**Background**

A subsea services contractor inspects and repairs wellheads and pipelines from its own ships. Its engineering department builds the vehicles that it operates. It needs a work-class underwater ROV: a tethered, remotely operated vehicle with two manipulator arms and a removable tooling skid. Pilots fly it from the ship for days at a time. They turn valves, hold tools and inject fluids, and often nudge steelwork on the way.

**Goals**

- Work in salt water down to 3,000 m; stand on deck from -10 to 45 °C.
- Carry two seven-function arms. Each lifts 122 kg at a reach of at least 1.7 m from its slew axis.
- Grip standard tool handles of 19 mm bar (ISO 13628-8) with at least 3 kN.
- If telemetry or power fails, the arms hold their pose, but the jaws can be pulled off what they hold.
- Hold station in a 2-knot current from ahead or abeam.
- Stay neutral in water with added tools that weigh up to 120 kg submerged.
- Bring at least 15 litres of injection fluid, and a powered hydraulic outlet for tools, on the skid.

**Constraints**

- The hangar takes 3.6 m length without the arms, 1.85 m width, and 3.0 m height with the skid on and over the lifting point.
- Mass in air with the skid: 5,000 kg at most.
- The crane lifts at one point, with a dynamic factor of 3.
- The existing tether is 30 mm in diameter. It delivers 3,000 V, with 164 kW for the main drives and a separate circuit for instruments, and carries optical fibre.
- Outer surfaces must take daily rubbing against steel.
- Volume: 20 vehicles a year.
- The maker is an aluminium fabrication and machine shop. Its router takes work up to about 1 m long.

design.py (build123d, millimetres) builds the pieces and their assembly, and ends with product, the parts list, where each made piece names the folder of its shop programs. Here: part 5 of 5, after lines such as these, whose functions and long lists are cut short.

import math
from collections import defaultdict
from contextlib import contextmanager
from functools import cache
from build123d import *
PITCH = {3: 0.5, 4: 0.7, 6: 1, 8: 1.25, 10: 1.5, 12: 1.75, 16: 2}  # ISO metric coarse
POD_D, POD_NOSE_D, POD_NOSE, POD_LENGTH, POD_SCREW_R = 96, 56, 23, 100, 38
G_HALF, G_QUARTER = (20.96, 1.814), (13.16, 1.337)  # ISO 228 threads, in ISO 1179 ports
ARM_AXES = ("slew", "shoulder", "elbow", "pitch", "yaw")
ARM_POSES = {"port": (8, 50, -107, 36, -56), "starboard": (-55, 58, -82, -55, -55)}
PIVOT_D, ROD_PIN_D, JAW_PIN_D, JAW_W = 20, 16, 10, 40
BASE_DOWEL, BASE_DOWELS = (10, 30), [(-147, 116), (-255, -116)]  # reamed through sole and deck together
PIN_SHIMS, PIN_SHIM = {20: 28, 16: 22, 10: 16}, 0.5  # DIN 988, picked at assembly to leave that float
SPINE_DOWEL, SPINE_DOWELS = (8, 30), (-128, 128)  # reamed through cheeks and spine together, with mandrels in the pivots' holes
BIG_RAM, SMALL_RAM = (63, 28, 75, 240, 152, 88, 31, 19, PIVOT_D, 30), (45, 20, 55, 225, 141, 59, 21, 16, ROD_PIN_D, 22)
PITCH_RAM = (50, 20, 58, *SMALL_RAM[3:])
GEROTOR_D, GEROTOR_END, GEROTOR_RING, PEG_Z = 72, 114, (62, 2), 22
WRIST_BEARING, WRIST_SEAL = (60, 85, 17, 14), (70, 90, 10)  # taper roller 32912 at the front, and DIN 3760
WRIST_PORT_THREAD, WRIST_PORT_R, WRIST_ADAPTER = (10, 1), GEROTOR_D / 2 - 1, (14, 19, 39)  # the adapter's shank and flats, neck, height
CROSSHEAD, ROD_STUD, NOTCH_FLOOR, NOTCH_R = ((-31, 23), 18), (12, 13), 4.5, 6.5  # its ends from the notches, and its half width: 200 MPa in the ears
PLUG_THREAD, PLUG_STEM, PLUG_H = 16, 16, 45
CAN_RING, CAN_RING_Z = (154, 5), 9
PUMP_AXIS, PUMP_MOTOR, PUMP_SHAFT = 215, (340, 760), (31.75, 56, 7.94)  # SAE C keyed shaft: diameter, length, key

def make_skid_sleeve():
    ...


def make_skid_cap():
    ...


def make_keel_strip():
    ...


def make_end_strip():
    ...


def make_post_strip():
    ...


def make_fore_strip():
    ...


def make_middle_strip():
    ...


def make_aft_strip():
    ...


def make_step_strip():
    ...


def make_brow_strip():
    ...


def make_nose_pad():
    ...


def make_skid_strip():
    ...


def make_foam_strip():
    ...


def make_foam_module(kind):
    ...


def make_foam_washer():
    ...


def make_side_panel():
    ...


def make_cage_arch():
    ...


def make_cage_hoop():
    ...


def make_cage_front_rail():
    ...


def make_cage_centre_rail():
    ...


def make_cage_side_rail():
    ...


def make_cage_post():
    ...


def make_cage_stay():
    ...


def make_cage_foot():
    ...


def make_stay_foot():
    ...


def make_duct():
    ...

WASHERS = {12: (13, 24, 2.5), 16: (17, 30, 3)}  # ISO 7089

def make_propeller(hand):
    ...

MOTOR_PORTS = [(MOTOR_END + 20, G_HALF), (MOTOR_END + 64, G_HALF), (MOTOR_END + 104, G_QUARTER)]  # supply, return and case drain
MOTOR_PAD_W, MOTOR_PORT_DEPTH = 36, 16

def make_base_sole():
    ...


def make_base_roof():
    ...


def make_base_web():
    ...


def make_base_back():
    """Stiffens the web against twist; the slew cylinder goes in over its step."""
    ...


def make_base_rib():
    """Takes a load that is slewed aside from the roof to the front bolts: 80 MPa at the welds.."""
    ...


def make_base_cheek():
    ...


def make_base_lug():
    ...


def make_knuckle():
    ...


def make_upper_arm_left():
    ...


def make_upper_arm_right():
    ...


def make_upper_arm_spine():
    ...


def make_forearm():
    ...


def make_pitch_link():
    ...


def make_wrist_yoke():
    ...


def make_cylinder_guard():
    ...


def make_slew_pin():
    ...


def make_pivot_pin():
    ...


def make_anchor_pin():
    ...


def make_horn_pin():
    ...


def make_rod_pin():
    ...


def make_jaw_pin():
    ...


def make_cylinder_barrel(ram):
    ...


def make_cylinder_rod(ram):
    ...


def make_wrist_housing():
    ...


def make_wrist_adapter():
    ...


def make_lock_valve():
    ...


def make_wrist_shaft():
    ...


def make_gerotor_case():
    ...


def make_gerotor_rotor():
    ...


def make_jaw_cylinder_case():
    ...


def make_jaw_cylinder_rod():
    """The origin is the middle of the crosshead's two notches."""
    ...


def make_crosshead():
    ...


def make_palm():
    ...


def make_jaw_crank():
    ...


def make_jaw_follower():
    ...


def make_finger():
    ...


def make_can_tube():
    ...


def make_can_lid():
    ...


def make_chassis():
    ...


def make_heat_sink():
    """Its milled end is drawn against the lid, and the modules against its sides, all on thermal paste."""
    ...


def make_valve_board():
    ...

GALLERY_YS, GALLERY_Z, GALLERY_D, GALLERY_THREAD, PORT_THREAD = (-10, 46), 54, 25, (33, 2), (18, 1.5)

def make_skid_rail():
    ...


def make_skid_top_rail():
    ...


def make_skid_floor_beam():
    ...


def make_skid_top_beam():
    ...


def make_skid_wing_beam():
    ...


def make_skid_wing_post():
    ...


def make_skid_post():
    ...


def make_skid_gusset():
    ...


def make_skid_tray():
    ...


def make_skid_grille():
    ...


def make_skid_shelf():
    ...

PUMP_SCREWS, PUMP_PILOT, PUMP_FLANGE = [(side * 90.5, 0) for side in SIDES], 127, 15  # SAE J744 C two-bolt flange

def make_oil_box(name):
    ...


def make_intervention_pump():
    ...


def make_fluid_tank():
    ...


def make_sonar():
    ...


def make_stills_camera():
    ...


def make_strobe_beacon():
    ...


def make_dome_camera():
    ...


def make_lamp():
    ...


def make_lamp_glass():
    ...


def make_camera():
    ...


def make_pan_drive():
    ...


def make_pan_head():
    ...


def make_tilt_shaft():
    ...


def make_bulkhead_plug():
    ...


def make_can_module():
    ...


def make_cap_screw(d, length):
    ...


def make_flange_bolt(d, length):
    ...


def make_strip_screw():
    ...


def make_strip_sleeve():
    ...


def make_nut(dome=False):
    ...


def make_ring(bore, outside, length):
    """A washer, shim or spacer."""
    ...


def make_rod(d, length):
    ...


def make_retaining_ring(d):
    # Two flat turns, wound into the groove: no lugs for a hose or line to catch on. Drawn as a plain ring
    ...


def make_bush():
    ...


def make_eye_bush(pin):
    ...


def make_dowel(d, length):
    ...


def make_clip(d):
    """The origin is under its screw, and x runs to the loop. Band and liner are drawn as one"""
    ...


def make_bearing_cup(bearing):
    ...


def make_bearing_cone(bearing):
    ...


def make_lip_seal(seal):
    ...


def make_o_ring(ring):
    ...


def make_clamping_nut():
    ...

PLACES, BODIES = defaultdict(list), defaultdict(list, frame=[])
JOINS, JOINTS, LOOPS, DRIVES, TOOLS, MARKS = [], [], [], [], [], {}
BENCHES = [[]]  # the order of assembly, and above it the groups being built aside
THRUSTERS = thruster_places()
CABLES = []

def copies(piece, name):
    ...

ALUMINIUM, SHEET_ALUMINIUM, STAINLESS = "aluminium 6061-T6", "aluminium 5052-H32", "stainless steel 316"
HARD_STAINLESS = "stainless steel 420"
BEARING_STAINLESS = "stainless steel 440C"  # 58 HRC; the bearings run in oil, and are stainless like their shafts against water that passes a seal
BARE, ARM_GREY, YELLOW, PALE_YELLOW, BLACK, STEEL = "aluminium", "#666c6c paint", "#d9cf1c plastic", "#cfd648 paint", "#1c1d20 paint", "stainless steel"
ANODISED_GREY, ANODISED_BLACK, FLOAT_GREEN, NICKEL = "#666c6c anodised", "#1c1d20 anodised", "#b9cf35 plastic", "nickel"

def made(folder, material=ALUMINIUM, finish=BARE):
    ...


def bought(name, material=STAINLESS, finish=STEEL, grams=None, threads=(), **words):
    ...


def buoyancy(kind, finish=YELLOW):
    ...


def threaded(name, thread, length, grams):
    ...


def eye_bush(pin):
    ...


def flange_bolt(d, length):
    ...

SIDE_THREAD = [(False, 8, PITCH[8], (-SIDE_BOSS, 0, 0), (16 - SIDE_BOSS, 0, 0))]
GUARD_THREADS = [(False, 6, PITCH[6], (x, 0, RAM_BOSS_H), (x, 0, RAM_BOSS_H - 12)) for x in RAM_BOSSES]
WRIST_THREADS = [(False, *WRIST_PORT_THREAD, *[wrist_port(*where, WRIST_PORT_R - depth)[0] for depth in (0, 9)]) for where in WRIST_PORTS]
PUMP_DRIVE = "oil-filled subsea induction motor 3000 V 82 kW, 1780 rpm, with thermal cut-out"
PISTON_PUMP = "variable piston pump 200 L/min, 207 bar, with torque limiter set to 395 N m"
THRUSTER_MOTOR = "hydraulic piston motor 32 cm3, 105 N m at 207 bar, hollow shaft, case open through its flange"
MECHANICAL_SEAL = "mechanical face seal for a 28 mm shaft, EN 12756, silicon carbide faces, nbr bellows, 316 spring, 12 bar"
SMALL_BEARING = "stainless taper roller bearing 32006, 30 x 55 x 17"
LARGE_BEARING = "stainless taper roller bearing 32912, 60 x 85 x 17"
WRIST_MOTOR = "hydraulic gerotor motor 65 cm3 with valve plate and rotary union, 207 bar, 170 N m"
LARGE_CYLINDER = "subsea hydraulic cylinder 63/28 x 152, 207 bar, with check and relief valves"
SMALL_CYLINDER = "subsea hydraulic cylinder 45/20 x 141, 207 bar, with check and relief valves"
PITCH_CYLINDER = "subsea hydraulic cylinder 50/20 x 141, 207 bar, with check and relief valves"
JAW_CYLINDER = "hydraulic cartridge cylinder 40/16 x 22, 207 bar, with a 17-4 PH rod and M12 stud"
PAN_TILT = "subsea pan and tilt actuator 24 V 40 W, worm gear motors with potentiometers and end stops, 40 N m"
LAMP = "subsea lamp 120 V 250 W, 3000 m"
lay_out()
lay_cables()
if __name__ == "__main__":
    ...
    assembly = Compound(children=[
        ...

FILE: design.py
        *copies(make_duct(), "Thruster duct"),  # Thruster duct
        *copies(make_cap_screw(6, 40), "Cap screw M6x40"),  # Cap screw M6x40
        *copies(make_clip(40), "Clip 40 mm"),  # Clip 40 mm
        *copies(make_clip(25), "Clip 25 mm"),  # Clip 25 mm
        *copies(make_flange_bolt(12, 30), "Flange bolt M12x30"),  # Flange bolt M12x30
        *copies(make_propeller(-1), "Left-hand propeller"),  # Left-hand propeller
        *copies(make_can_tube(), "Can tube"),  # Can tube
        *copies(make_can_lid(), "Can lid"),  # Can lid
        *copies(make_o_ring(CAN_RING), "Can O-ring"),  # Can O-ring
        *copies(make_bulkhead_plug(), "Bulkhead plug"),  # Bulkhead plug
        *copies(make_bulkhead_plug(), "Power plug"),  # Power plug
        *copies(make_bulkhead_plug(), "Fibre plug"),  # Fibre plug
        *copies(make_heat_sink(), "Heat sink"),  # Heat sink
        *copies(make_chassis(), "Chassis"),  # Chassis
        *copies(make_ring(3.2, 6, 8), "Spacer 8 mm"),  # Spacer 8 mm
        *copies(make_valve_board(), "Valve driver board"),  # Valve driver board
        *copies(make_ring(3.2, 6, 20), "Spacer 20 mm"),  # Spacer 20 mm
        *copies(make_cap_screw(3, 35), "Cap screw M3x35"),  # Cap screw M3x35
        *copies(make_can_module(), "Multiplexer"),  # Multiplexer
        *copies(make_cap_screw(3, 8), "Cap screw M3x8"),  # Cap screw M3x8
        *copies(make_can_module(), "Controller"),  # Controller
        *copies(make_cap_screw(8, 35), "Cap screw M8x35"),  # Cap screw M8x35
        *copies(make_ring(*WASHERS[12]), "Washer M12"),  # Washer M12
        *copies(make_dowel(*BASE_DOWEL), "Dowel 10x30"),  # Dowel 10x30
        *copies(make_base_sole(), "Base sole"),  # Base sole
        *copies(make_base_web(), "Base web"),  # Base web
        *copies(make_base_back(), "Base back"),  # Base back
        *copies(make_base_rib(), "Base rib"),  # Base rib
        *copies(make_base_lug(), "Base lug"),  # Base lug
        *copies(make_base_cheek(), "Base cheek"),  # Base cheek
        *copies(make_base_roof(), "Base roof"),  # Base roof
        *copies(make_lock_valve(), "Roll lock valve"),  # Roll lock valve
        *copies(make_knuckle(), "Knuckle"),  # Knuckle
        *copies(make_bush(), "Pivot bush"),  # Pivot bush
        *copies(make_slew_pin(), "Slew pin"),  # Slew pin
        *copies(make_ring(20.05, PIN_SHIMS[20], PIN_SHIM), "Shim 20 mm"),  # Shim 20 mm
        *copies(make_retaining_ring(20), "Retaining ring 20 mm"),  # Retaining ring 20 mm
        *copies(make_cylinder_barrel(SMALL_RAM), "Small cylinder barrel"),  # Small cylinder barrel
        *copies(make_cylinder_rod(SMALL_RAM), "Small cylinder rod"),  # Small cylinder rod
        *copies(make_eye_bush(PIVOT_D), "Eye bush 20 mm"),  # Eye bush 20 mm
        *copies(make_eye_bush(ROD_PIN_D), "Eye bush 16 mm"),  # Eye bush 16 mm
        *copies(make_anchor_pin(), "Anchor pin"),  # Anchor pin
        *copies(make_rod_pin(), "Rod pin"),  # Rod pin
        *copies(make_ring(16.05, PIN_SHIMS[16], PIN_SHIM), "Shim 16 mm"),  # Shim 16 mm
        *copies(make_retaining_ring(16), "Retaining ring 16 mm"),  # Retaining ring 16 mm
        *copies(make_cylinder_barrel(BIG_RAM), "Large cylinder barrel"),  # Large cylinder barrel
        *copies(make_cylinder_rod(BIG_RAM), "Large cylinder rod"),  # Large cylinder rod
        *copies(make_horn_pin(), "Horn pin"),  # Horn pin
        *copies(make_upper_arm_spine(), "Upper arm spine"),  # Upper arm spine
        *copies(make_dowel(*SPINE_DOWEL), "Dowel 8x30"),  # Dowel 8x30
        *copies(make_upper_arm_left(), "Upper arm left"),  # Upper arm left
        *copies(make_cap_screw(10, 30), "Cap screw M10x30"),  # Cap screw M10x30
        *copies(make_upper_arm_right(), "Upper arm right"),  # Upper arm right
        *copies(make_pivot_pin(), "Pivot pin"),  # Pivot pin
        *copies(make_forearm(), "Forearm"),  # Forearm
        *copies(make_pitch_link(), "Pitch link"),  # Pitch link
        *copies(make_cylinder_barrel(PITCH_RAM), "Pitch cylinder barrel"),  # Pitch cylinder barrel
        *copies(make_cylinder_rod(PITCH_RAM), "Pitch cylinder rod"),  # Pitch cylinder rod
        *copies(make_cylinder_guard(), "Cylinder guard"),  # Cylinder guard
        *copies(make_cap_screw(6, 12), "Cap screw M6x12"),  # Cap screw M6x12
        *copies(make_wrist_housing(), "Wrist housing"),  # Wrist housing
        *copies(make_bearing_cup(WRIST_BEARING), "Wrist bearing cup"),  # Wrist bearing cup
        *copies(make_bearing_cone(WRIST_BEARING), "Wrist bearing cone"),  # Wrist bearing cone
        *copies(make_lip_seal(WRIST_SEAL), "Wrist seal"),  # Wrist seal
        *copies(make_wrist_shaft(), "Wrist shaft"),  # Wrist shaft
        *copies(make_clamping_nut(), "Bearing nut with thread lock"),  # Bearing nut with thread lock
        *copies(make_gerotor_case(), "Wrist motor"),  # Wrist motor
        *copies(make_gerotor_rotor(), "Wrist motor rotor"),  # Wrist motor rotor
        *copies(make_o_ring(GEROTOR_RING), "Wrist O-ring"),  # Wrist O-ring
        *copies(make_wrist_yoke(), "Wrist yoke"),  # Wrist yoke
        *copies(make_cap_screw(8, 30), "Cap screw M8x30"),  # Cap screw M8x30
        *copies(make_wrist_adapter(), "Wrist adapter"),  # Wrist adapter
        *copies(make_jaw_cylinder_case(), "Jaw cylinder"),  # Jaw cylinder
        *copies(make_jaw_cylinder_rod(), "Jaw cylinder rod"),  # Jaw cylinder rod
        *copies(make_crosshead(), "Jaw crosshead"),  # Jaw crosshead
        *copies(make_palm(), "Palm"),  # Palm
        *copies(make_jaw_crank(), "Jaw crank"),  # Jaw crank
        *copies(make_eye_bush(JAW_PIN_D), "Eye bush 10 mm"),  # Eye bush 10 mm
        *copies(make_jaw_follower(), "Jaw follower"),  # Jaw follower
        *copies(make_finger(), "Jaw finger"),  # Jaw finger
        *copies(make_jaw_pin(), "Jaw pin"),  # Jaw pin
        *copies(make_ring(10.05, PIN_SHIMS[10], PIN_SHIM), "Shim 10 mm"),  # Shim 10 mm
        *copies(make_retaining_ring(10), "Retaining ring 10 mm"),  # Retaining ring 10 mm
        *copies(make_can_module(), "Power supply"),  # Power supply
        *copies(make_can_module(), "Lamp switch"),  # Lamp switch
        *copies(make_lamp(), "Lamp"),  # Lamp
        *copies(make_lamp_glass(), "Lamp glass"),  # Lamp glass
        *copies(make_camera(), "Camera"),  # Camera
        *copies(make_stills_camera(), "Stills camera"),  # Stills camera
        *copies(make_sonar(), "Sonar"),  # Sonar
        *copies(make_strobe_beacon(), "Strobe beacon"),  # Strobe beacon
        *copies(make_dome_camera(), "Dome camera"),  # Dome camera
        *copies(make_pan_drive(), "Pan drive"),  # Pan drive
        *copies(make_pan_head(), "Pan head"),  # Pan head
        *copies(make_tilt_shaft(), "Tilt shaft"),  # Tilt shaft
        *copies(make_foam_module("centre"), "Centre foam"),  # Centre foam
        *copies(make_foam_module("port bow"), "Port bow foam"),  # Port bow foam
        *copies(make_foam_module("starboard bow"), "Starboard bow foam"),  # Starboard bow foam
        *copies(make_foam_module("port quarter"), "Port quarter foam"),  # Port quarter foam
        *copies(make_foam_module("starboard quarter"), "Starboard quarter foam"),  # Starboard quarter foam
        *copies(make_foam_module("stern"), "Stern foam"),  # Stern foam
        *copies(make_cage_hoop(), "Cage hoop"),  # Cage hoop
        *copies(make_cage_front_rail(), "Cage front rail"),  # Cage front rail
        *copies(make_cage_centre_rail(), "Cage centre rail"),  # Cage centre rail
        *copies(make_cage_post(), "Cage post"),  # Cage post
        *copies(make_cage_arch(), "Cage arch"),  # Cage arch
        *copies(make_cage_side_rail(), "Cage side rail"),  # Cage side rail
        *copies(make_cage_foot(), "Cage foot"),  # Cage foot
        *copies(make_cage_stay(), "Cage stay"),  # Cage stay
        *copies(make_stay_foot(), "Stay foot"),  # Stay foot
        *copies(make_foam_washer(), "Foam washer"),  # Foam washer
        *copies(make_rod(16, 970), "Tie rod M16x970"),  # Tie rod M16x970
        *copies(make_nut(), "Lock nut M16"),  # Lock nut M16
        *copies(make_side_panel(), "Side panel"),  # Side panel
        *copies(make_strip_screw(), "Panel screw"),  # Panel screw
        *copies(make_keel_strip(), "Keel strip"),  # Keel strip
        *copies(make_strip_sleeve(), "Strip sleeve"),  # Strip sleeve
        *copies(make_strip_screw(), "Strip screw with thread lock M6x20"),  # Strip screw with thread lock M6x20
        *copies(make_end_strip(), "End strip"),  # End strip
        *copies(make_post_strip(), "Post strip"),  # Post strip
        *copies(make_fore_strip(), "Fore strip"),  # Fore strip
        *copies(make_middle_strip(), "Middle strip"),  # Middle strip
        *copies(make_aft_strip(), "Aft strip"),  # Aft strip
        *copies(make_step_strip(), "Step strip"),  # Step strip
        *copies(make_brow_strip(), "Brow strip"),  # Brow strip
        *copies(make_nose_pad(), "Nose pad"),  # Nose pad
        *copies(make_skid_strip(), "Skid strip"),  # Skid strip
        *copies(make_foam_strip(), "Foam strip"),  # Foam strip
        *copies(make_skid_rail(), "Skid rail"),  # Skid rail
        *copies(make_skid_cap(), "Skid cap"),  # Skid cap
        *copies(make_skid_floor_beam(), "Skid floor beam"),  # Skid floor beam
        *copies(make_skid_tray(), "Skid tray"),  # Skid tray
        *copies(make_skid_post(), "Skid post"),  # Skid post
        *copies(make_skid_wing_post(), "Skid wing post"),  # Skid wing post
        *copies(make_skid_wing_beam(), "Skid wing beam"),  # Skid wing beam
        *copies(make_skid_top_rail(), "Skid top rail"),  # Skid top rail
        *copies(make_skid_sleeve(), "Skid sleeve"),  # Skid sleeve
        *copies(make_skid_gusset(), "Skid gusset"),  # Skid gusset
        *copies(make_skid_top_beam(), "Skid top beam"),  # Skid top beam
        *copies(make_skid_grille(), "Skid grille"),  # Skid grille
        *copies(make_skid_shelf(), "Skid shelf"),  # Skid shelf
        *copies(make_foam_module("short"), "Short float"),  # Short float
        *copies(make_rod(16, 400), "Tie rod M16x400"),  # Tie rod M16x400
        *copies(make_foam_module("long"), "Long float"),  # Long float
        *copies(make_intervention_pump(), "Intervention pump"),  # Intervention pump
        *copies(make_fluid_tank(), "Fluid tank"),  # Fluid tank
        *copies(make_oil_box("Skid junction box"), "Skid junction box"),  # Skid junction box
    ])

    pieces = {
        "Keel rail": made("keel_rail"),
        "End beam": made("end_beam"),
        "Floor beam": made("floor_beam"),
        "Skid boss": made("skid_boss"),
        "Lift beam": made("lift_beam"),
        "Beam sleeve": made("beam_sleeve"),
        "Deck": made("deck"),
        "Post": made("post"),
        "Gusset": made("gusset"),
        "Stern post": made("stern_post"),
        "Fore rail": made("fore_rail"),
        "Middle rail": made("middle_rail"),
        "Outrigger": made("outrigger"),
        "Aft rail": made("aft_rail"),
        "Stringer": made("stringer"),
        "Can hanger": made("can_hanger"),
        "Bow beam": made("bow_beam"),
        "Stern beam": made("stern_beam"),
        "Beam cap": made("beam_cap", SHEET_ALUMINIUM),
        "Cross beam": made("cross_beam"),
        "Upper lift beam": made("upper_lift_beam"),
        "Hose rail": made("hose_rail"),
        "Thruster pad": made("thruster_pad"),
        "Thruster leg": made("thruster_leg"),
        "Step post": made("step_post"),
        "Brow rail": made("brow_rail"),
        "Nose beam": made("nose_beam"),
        "Tapped boss": made("tapped_boss"),
        "Nose cap": made("nose_cap"),
        "Shelf": made("shelf"),
        "Lamp stand": made("lamp_stand"),
        "Lift post": made("lift_post"),
        "Flange bolt M16x100": flange_bolt(16, 100),
        "Tether grip": bought("cable gland and strain relief for the 30 mm supply tether, with lifting eye 17 t", grams=9000),
        "Flange bolt M16x40": flange_bolt(16, 40),
        "Depth transducer": bought("quartz depth transducer 24 V 1 W, 3000 m", "titanium grade 2", STEEL, 2500),
        "Cap screw M8x20": bought("ISO4762 M8x20"),

        "Altimeter": bought("acoustic altimeter 24 V 3 W, 3000 m", ALUMINIUM, BLACK, 1200),
        "Transformer": bought("oil-filled subsea transformer 3000 V to 120 V, 5 kVA, fused", ALUMINIUM, BLACK, 85000),
        "Flange bolt M12x25": flange_bolt(12, 25),
        "Gyro": bought("fibre-optic gyro compass 24 V 18 W, 3000 m", "titanium grade 2", "#4a4e54 paint", 15000),
        "Pump motor": bought(PUMP_DRIVE, ALUMINIUM, BLACK, 150000, [(False, 16, PITCH[16], (x, -PUMP_MOTOR[1] / 2, PUMP_AXIS), (x, 30 - PUMP_MOTOR[1] / 2, PUMP_AXIS)) for x, _ in PUMP_SCREWS]),
        "Pump motor rotor": bought(PUMP_DRIVE, "alloy steel 42CrMo4", STEEL, 90000),
        "Pump": bought(PISTON_PUMP, "ductile iron", BLACK, 30000),
        "Pump rotor": bought(PISTON_PUMP, "alloy steel 42CrMo4", STEEL, 8000),
        "Oil reservoir": bought("compensated oil reservoir 18 L with relief valve and level sensor 24 V, filled", ALUMINIUM, "#3a3d42 paint", 42000),
        "Trim weight": bought("lead trim weight, stack of four 20 kg bars", "lead", "#55585e paint", 80000),
        "Oil filter": bought("pressure filter 3 um, 207 bar, with check valve", STAINLESS, "#7c848a paint", 16000),
        "Anode": bought("bolt-on zinc anode 3 kg", "zinc", "zinc", 3000),
        "Termination box": bought("oil-filled tether termination box, 3000 V and fibre", ALUMINIUM, "#4a4e54 paint", 38000),
        "Compensator": bought("rolling-diaphragm oil compensator 4 L, 0.4 to 0.7 bar, with relief valve and level sensor 24 V, filled", ALUMINIUM, "#3a3d42 paint", 11000),
        "Valve manifold": made("valve_manifold"),
        "Valve bank": bought("oil-filled bank of 8 proportional solenoid valves 24 V 0.8 A, 207 bar", ALUMINIUM, BLACK, 16000),
        "Cap screw M12x30": bought("ISO4762 M12x30"),
        "Cap screw M8x140": bought("ISO4762 M8x140"),
        "Hose adapter": threaded("hose adapter M18 x 1.5 with soft seal, ISO 9974-2, to JIC 4 with its swivel nut, 207 bar", PORT_THREAD, 12, 90),
        "Port plug": threaded("hexagon plug M18 x 1.5 with soft seal, ISO 9974-4", PORT_THREAD, 12, 60),
        "Gallery adapter": threaded("hose adapter M33 x 2 with soft seal, ISO 9974-2, to JIC 16 with its swivel nut, 207 bar", GALLERY_THREAD, 18, 290),
        "Thruster hose adapter": threaded("hose adapter M18 x 1.5 with soft seal, ISO 9974-2, to JIC 8 with its swivel nut, 207 bar", PORT_THREAD, 12, 90),
        "Gallery plug": threaded("hexagon plug M33 x 2 with soft seal, ISO 9974-4", GALLERY_THREAD, 18, 240),
        "Cap screw M8x160": bought("ISO4762 M8x160"),
        "Grommet": bought("rubber grommet for a 70 mm hole, 70 x 58, 12.7 mm panel", "rubber NBR", "black rubber"),
        "Earth lug": bought("tubular cable lug 16 mm2, M8", "copper", "tin", 9),
        "Cap screw M8x12": bought("ISO4762 M8x12"),
        "Thruster spider": made("thruster_spider", "aluminium A356", PALE_YELLOW),
        "Thruster pod": made("thruster_pod", ALUMINIUM, PALE_YELLOW),
        "Cap screw M8x25": bought("ISO4762 M8x25"),
        "Drain adapter": threaded("hose adapter G 1/4 with soft seal to JIC 6, with its swivel nut", G_QUARTER, 12, 55),
        "Motor adapter": threaded("hose adapter G 1/2 with soft seal to JIC 8, with its swivel nut, 207 bar", G_HALF, 14, 120),
        "Shaft bearing cup": bought(SMALL_BEARING, BEARING_STAINLESS, STEEL, 55),
        "Shaft bearing cone": bought(SMALL_BEARING, BEARING_STAINLESS, STEEL, 115),
        "Propeller shaft": made("propeller_shaft", STAINLESS, STEEL),
        "Thruster seal": bought(MECHANICAL_SEAL, "silicon carbide in rubber NBR", "black rubber", 22),
        "Thruster seal bellows": bought(MECHANICAL_SEAL, "rubber NBR", "black rubber", 55),
        "Seat ring": bought("spiral retaining ring for a 43 mm bore, groove 45 x 1.1", flexible=True),
        "Key": bought("parallel key DIN 6885 A 6 x 6 x 50"),
        "Bearing shim": bought("shim ring 45 x 55 x 1, DIN 988", grams=6),
        "Thruster motor": bought(THRUSTER_MOTOR, "ductile iron", PALE_YELLOW, 5600, [(False, *thread, (POD_D / 2, 0, z), (POD_D / 2 - MOTOR_PORT_DEPTH, 0, z)) for z, thread in MOTOR_PORTS]),
        "Thruster motor shaft": bought(THRUSTER_MOTOR, "alloy steel 42CrMo4", STEEL, 720),
        "Pod O-ring": bought("ORING 58x2", "rubber NBR", "black rubber"),
        "Right-hand propeller": bought("Kaplan propeller 300 x 300, four blades, right hand", STAINLESS, STEEL, 3800),
        "Washer M16": bought("ISO7089 M16"),
        "Propeller nut with thread lock": bought("DIN1587 M16"),
        "Thruster duct": made("thruster_duct", "HDPE", "#3f6fd8 plastic"),
        "Cap screw M6x40": bought("ISO4762 M6x40"),
        "Clip 40 mm": bought("P-clip 40 mm with long legs, band 15 wide, rubber-lined stainless steel, M6", finish="black rubber", grams=22),
        "Clip 25 mm": bought("P-clip 25 mm with long legs, band 15 wide, rubber-lined stainless steel, M6", finish="black rubber", grams=16),
        "Flange bolt M12x30": flange_bolt(12, 30),
        "Left-hand propeller": bought("Kaplan propeller 300 x 300, four blades, left hand", STAINLESS, STEEL, 3800),
        "Can tube": made("can_tube", ALUMINIUM, ANODISED_BLACK),
        "Can lid": made("can_lid", ALUMINIUM, BARE),
        "Can O-ring": bought("ORING 154x5", "rubber NBR", "black rubber"),
        "Bulkhead plug": threaded("subsea bulkhead connector with mated plug, 21 ways, 300 bar", (PLUG_THREAD, PITCH[PLUG_THREAD]), PLUG_STEM, 220),
        "Power plug": threaded("subsea bulkhead connector with mated plug, 4 ways of 35 A and 4 for signals, 300 bar", (PLUG_THREAD, PITCH[PLUG_THREAD]), PLUG_STEM, 240),
        "Fibre plug": threaded("subsea optical bulkhead connector with mated plug, 2 single-mode fibres, 300 bar", (PLUG_THREAD, PITCH[PLUG_THREAD]), PLUG_STEM, 200),
        "Heat sink": made("heat_sink"),
        "Chassis": made("chassis", SHEET_ALUMINIUM),
        "Spacer 8 mm": bought("spacer sleeve 3.2 x 6 x 8", "PA6", "white plastic"),
        "Valve driver board": made("valve_driver_board", "FR4", "green plastic"),
        "Spacer 20 mm": bought("spacer sleeve 3.2 x 6 x 20", "PA6", "white plastic"),
        "Cap screw M3x35": bought("ISO4762 M3x35"),
        "Multiplexer": bought("fibre multiplexer module 24 V 10 W, 8 video and 16 serial channels", ALUMINIUM, BLACK, 350),
        "Cap screw M3x8": bought("ISO4762 M3x8"),
        "Controller": bought("vehicle controller module 24 V 8 W with insulation monitor", ALUMINIUM, BLACK, 350),
        "Cap screw M8x35": bought("ISO4762 M8x35"),
        "Washer M12": bought("ISO7089 M12"),
        "Dowel 10x30": bought("ISO2338 10x30"),
        "Base sole": made("base_sole", ALUMINIUM, ARM_GREY),
        "Base web": made("base_web", ALUMINIUM, ARM_GREY),
        "Base back": made("base_back", ALUMINIUM, ARM_GREY),
        "Base rib": made("base_rib", ALUMINIUM, ARM_GREY),
        "Base lug": made("base_lug", ALUMINIUM, ARM_GREY),
        "Base cheek": made("base_cheek", ALUMINIUM, ARM_GREY),
        "Base roof": made("base_roof", ALUMINIUM, ARM_GREY),
        "Roll lock valve": bought("line-mounted double pilot-operated check valve with cross-port reliefs, 207 bar, JIC 4", grams=850),
        "Knuckle": made("knuckle", ALUMINIUM, ANODISED_GREY),
        "Pivot bush": bought("flanged composite bush 20 x 23 x 21.5, flange 30", "bronze strip with PTFE lining", "bronze", 20),
        "Slew pin": made("slew_pin", HARD_STAINLESS, NICKEL),
        "Shim 20 mm": bought("shim ring 20 x 28 x 0.5, DIN 988"),
        "Retaining ring 20 mm": bought("spiral retaining ring for a 20 mm shaft, groove 19 x 1.3", flexible=True),
        "Small cylinder barrel": bought(SMALL_CYLINDER, STAINLESS, ARM_GREY, 2300, GUARD_THREADS),
        "Small cylinder rod": bought(SMALL_CYLINDER, STAINLESS, "chrome", 760),
        "Eye bush 20 mm": eye_bush(PIVOT_D),
        "Eye bush 16 mm": eye_bush(ROD_PIN_D),
        "Anchor pin": made("anchor_pin", HARD_STAINLESS, NICKEL),
        "Rod pin": made("rod_pin", HARD_STAINLESS, NICKEL),
        "Shim 16 mm": bought("shim ring 16 x 22 x 0.5, DIN 988"),
        "Retaining ring 16 mm": bought("spiral retaining ring for a 16 mm shaft, groove 15.2 x 1.1", flexible=True),
        "Large cylinder barrel": bought(LARGE_CYLINDER, STAINLESS, ARM_GREY, 4200),
        "Large cylinder rod": bought(LARGE_CYLINDER, STAINLESS, "chrome", 1500),
        "Horn pin": made("horn_pin", HARD_STAINLESS, NICKEL),
        "Upper arm spine": made("upper_arm_spine", ALUMINIUM, ANODISED_GREY),
        "Dowel 8x30": bought("ISO2338 8x30"),
        "Upper arm left": made("upper_arm_left", ALUMINIUM, ANODISED_GREY),
        "Cap screw M10x30": bought("ISO4762 M10x30"),
        "Upper arm right": made("upper_arm_right", ALUMINIUM, ANODISED_GREY),
        "Pivot pin": made("pivot_pin", HARD_STAINLESS, NICKEL),
        "Forearm": made("forearm", ALUMINIUM, ANODISED_GREY),
        "Pitch link": made("pitch_link", ALUMINIUM, ANODISED_GREY),
        "Pitch cylinder barrel": bought(PITCH_CYLINDER, STAINLESS, ARM_GREY, 2400, GUARD_THREADS),
        "Pitch cylinder rod": bought(PITCH_CYLINDER, STAINLESS, "chrome", 810),
        "Cylinder guard": made("cylinder_guard", SHEET_ALUMINIUM, ANODISED_GREY),
        "Cap screw M6x12": bought("ISO4762 M6x12"),
        "Wrist housing": made("wrist_housing", ALUMINIUM, ANODISED_GREY),
        "Wrist bearing cup": bought(LARGE_BEARING, BEARING_STAINLESS, STEEL, 90),
        "Wrist bearing cone": bought(LARGE_BEARING, BEARING_STAINLESS, STEEL, 190),
        "Wrist seal": bought("rotary shaft seal 70 x 90 x 10 for 5 bar, with wiper lip and 316 spring, nbr", "rubber NBR", "black rubber", 45),
        "Wrist shaft": made("wrist_shaft", STAINLESS, STEEL),
        "Bearing nut with thread lock": bought("bearing lock nut KM6, M30 x 1.5", grams=43, threads=[(False, 30, 1.5, (0, 0, 0), (0, 0, 7))]),
        "Wrist motor": bought(WRIST_MOTOR, grams=1100, threads=WRIST_THREADS),
        "Wrist motor rotor": bought(WRIST_MOTOR, grams=420),
        "Wrist O-ring": bought("ORING 62x2", "rubber NBR", "black rubber"),
        "Wrist yoke": made("wrist_yoke", ALUMINIUM, ANODISED_GREY),
        "Cap screw M8x30": bought("ISO4762 M8x30"),
        "Wrist adapter": threaded("long hose adapter M10 x 1 with soft seal, ISO 9974-2, to JIC 4 with its swivel nut, 207 bar", WRIST_PORT_THREAD, 8, 45),
        "Jaw cylinder": bought(JAW_CYLINDER, grams=420),
        "Jaw cylinder rod": bought(JAW_CYLINDER, "stainless steel 17-4 PH", STEEL, 190, [(True, ROD_STUD[0], PITCH[ROD_STUD[0]], (CROSSHEAD[0][0], 0, 0), (CROSSHEAD[0][0] + ROD_STUD[1], 0, 0))]),
        "Jaw crosshead": made("jaw_crosshead", HARD_STAINLESS, NICKEL),
        "Palm": made("palm", ALUMINIUM, ANODISED_GREY),
        "Jaw crank": made("jaw_crank", HARD_STAINLESS, NICKEL),
        "Eye bush 10 mm": eye_bush(JAW_PIN_D),
        "Jaw follower": made("jaw_follower", STAINLESS, STEEL),
        "Jaw finger": made("jaw_finger", STAINLESS, STEEL),
        "Jaw pin": made("jaw_pin", HARD_STAINLESS, NICKEL),
        "Shim 10 mm": bought("shim ring 10 x 16 x 0.5, DIN 988"),
        "Retaining ring 10 mm": bought("spiral retaining ring for a 10 mm shaft, groove 9.6 x 1.1", flexible=True),
        "Power supply": bought("power supply module 120 V to 24 V, 800 W, fused", ALUMINIUM, BARE, 600),
        "Lamp switch": bought("lamp switch module 120 V, eight fused outlets of 3 A", ALUMINIUM, BARE, 450),
        "Lamp": bought(LAMP, ALUMINIUM, "#8a9096 paint", 1300, SIDE_THREAD),
        "Lamp glass": bought(LAMP, "glass", "white plastic", 190),
        "Camera": bought("subsea video camera 24 V 8 W, 3000 m", ALUMINIUM, BLACK, 2200, SIDE_THREAD),
        "Stills camera": bought("subsea stills camera 24 V 12 W, 3000 m", ALUMINIUM, "#6f767e paint", 7000),
        "Sonar": bought("imaging sonar 24 V 25 W, 3000 m", ALUMINIUM, "#8a9096 paint", 6000),
        "Strobe beacon": bought("xenon recovery strobe with its own battery, on a mast, 3000 m", ALUMINIUM, "#c9ced2 paint", 1400),
        "Dome camera": bought("subsea dome camera 24 V 10 W, 3000 m", "titanium grade 2", STEEL, 3000),
        "Pan drive": bought(PAN_TILT, ALUMINIUM, "#8a9096 paint", 5500),
        "Pan head": bought(PAN_TILT, ALUMINIUM, "#4a4e54 paint", 4000),
        "Tilt shaft": bought(PAN_TILT, grams=1600),
        "Centre foam": buoyancy("centre"),
        "Port bow foam": buoyancy("port bow"),
        "Starboard bow foam": buoyancy("starboard bow"),
        "Port quarter foam": buoyancy("port quarter"),
        "Starboard quarter foam": buoyancy("starboard quarter"),
        "Stern foam": buoyancy("stern"),
        "Cage hoop": made("cage_hoop"),
        "Cage front rail": made("cage_front_rail"),
        "Cage centre rail": made("cage_centre_rail"),
        "Cage post": made("cage_post"),
        "Cage arch": made("cage_arch"),
        "Cage side rail": made("cage_side_rail"),
        "Cage foot": made("cage_foot"),
        "Cage stay": made("cage_stay"),
        "Stay foot": made("stay_foot"),
        "Foam washer": made("foam_washer"),
        "Tie rod M16x970": bought("ROD M16x970"),
        "Lock nut M16": bought("ISO7040 M16"),
        "Side panel": made("side_panel", "HDPE", "#c9c83c plastic"),
        "Panel screw": bought("ISO7380 M6x20"),
        "Keel strip": made("keel_strip", "HDPE", "black plastic"),
        "Strip sleeve": bought("flanged compression limiter for M6, 9 x 11, flange 18"),
        "Strip screw with thread lock M6x20": bought("ISO7380 M6x20"),
        "End strip": made("end_strip", "HDPE", "black plastic"),
        "Post strip": made("post_strip", "HDPE", "black plastic"),
        "Fore strip": made("fore_strip", "HDPE", "black plastic"),
        "Middle strip": made("middle_strip", "HDPE", "black plastic"),
        "Aft strip": made("aft_strip", "HDPE", "black plastic"),
        "Step strip": made("step_strip", "HDPE", "black plastic"),
        "Brow strip": made("brow_strip", "HDPE", "black plastic"),
        "Nose pad": made("nose_pad", "HDPE", "black plastic"),
        "Skid strip": made("skid_strip", "HDPE", "black plastic"),
        "Foam strip": made("foam_strip", "HDPE", "black plastic"),
        "Skid rail": made("skid_rail"),
        "Skid cap": made("skid_cap", SHEET_ALUMINIUM),
        "Skid floor beam": made("skid_floor_beam"),
        "Skid tray": made("skid_tray"),
        "Skid post": made("skid_post"),
        "Skid wing post": made("skid_wing_post"),
        "Skid wing beam": made("skid_wing_beam"),
        "Skid top rail": made("skid_top_rail"),
        "Skid sleeve": made("skid_sleeve"),
        "Skid gusset": made("skid_gusset"),
        "Skid top beam": made("skid_top_beam"),
        "Skid grille": made("skid_grille"),
        "Skid shelf": made("skid_shelf"),
        "Short float": buoyancy("short", FLOAT_GREEN),
        "Tie rod M16x400": bought("ROD M16x400"),
        "Long float": buoyancy("long", FLOAT_GREEN),
        "Intervention pump": bought("intervention pump 172 bar, 13 L/min", STAINLESS, "#4a4e54 paint", 28000),
        "Fluid tank": bought("bladder tank 10 L, filled", "HDPE", "#b9cf35 plastic", 14000),
        "Skid junction box": bought("oil-filled skid junction box 24 V, RS-485", ALUMINIUM, "#4a4e54 paint", 14000),
    }
    thrust = lambda angle: {name: angle for name in (*[f"{place} thruster" for place in THRUSTERS], "port pump", "starboard pump")}
    product = {
        "name": "Work-class underwater ROV with two manipulator arms and tooling skid",
        "yearly": 20,
        "pieces": pieces, "bodies": BODIES, "joins": JOINS, "joints": JOINTS, "loops": LOOPS, "drives": DRIVES, "tools": TOOLS, "cables": CABLES, "order": BENCHES[0],
        "tolerances": {"together": [["Upper arm spine", "Upper arm left"], ["Upper arm spine", "Upper arm right"], ["Deck", "Base sole"]]},
        "show": [
            {"light": True, "seconds": 0.5},
            {"move": {**thrust(900), "camera pan": 25, "camera tilt": 15, "port roll": 360, "starboard roll": -90}, "seconds": 2.5},
            {"move": {**thrust(1260), "camera pan": -20, "port slew": -12, "port shoulder": -25, "port elbow": 60, "port pitch": -50, "port yaw": 50, "port jaw": 14,
                      "starboard slew": 45, "starboard shoulder": -30, "starboard elbow": 35, "starboard pitch": 45, "starboard yaw": 55, "starboard jaw": 14}, "seconds": 1.3},
            {"move": {**thrust(1440), "port jaw": 0, "starboard jaw": 0}, "seconds": 0.4},
            {"move": {**thrust(1800), "camera pan": 0, "camera tilt": 0, **{f"{arm} {axis}": 0 for arm in ARM_POSES for axis in ARM_AXES}, "starboard roll": 0}, "seconds": 1.1},
        ],
        "spec": {"grams": 4375000, "depth_m": 3000, "volts": 3000, "watts": 164000, "ip": 68, "use": "subsea, salt water, wet", "celsius": [-10, 45]},
    }
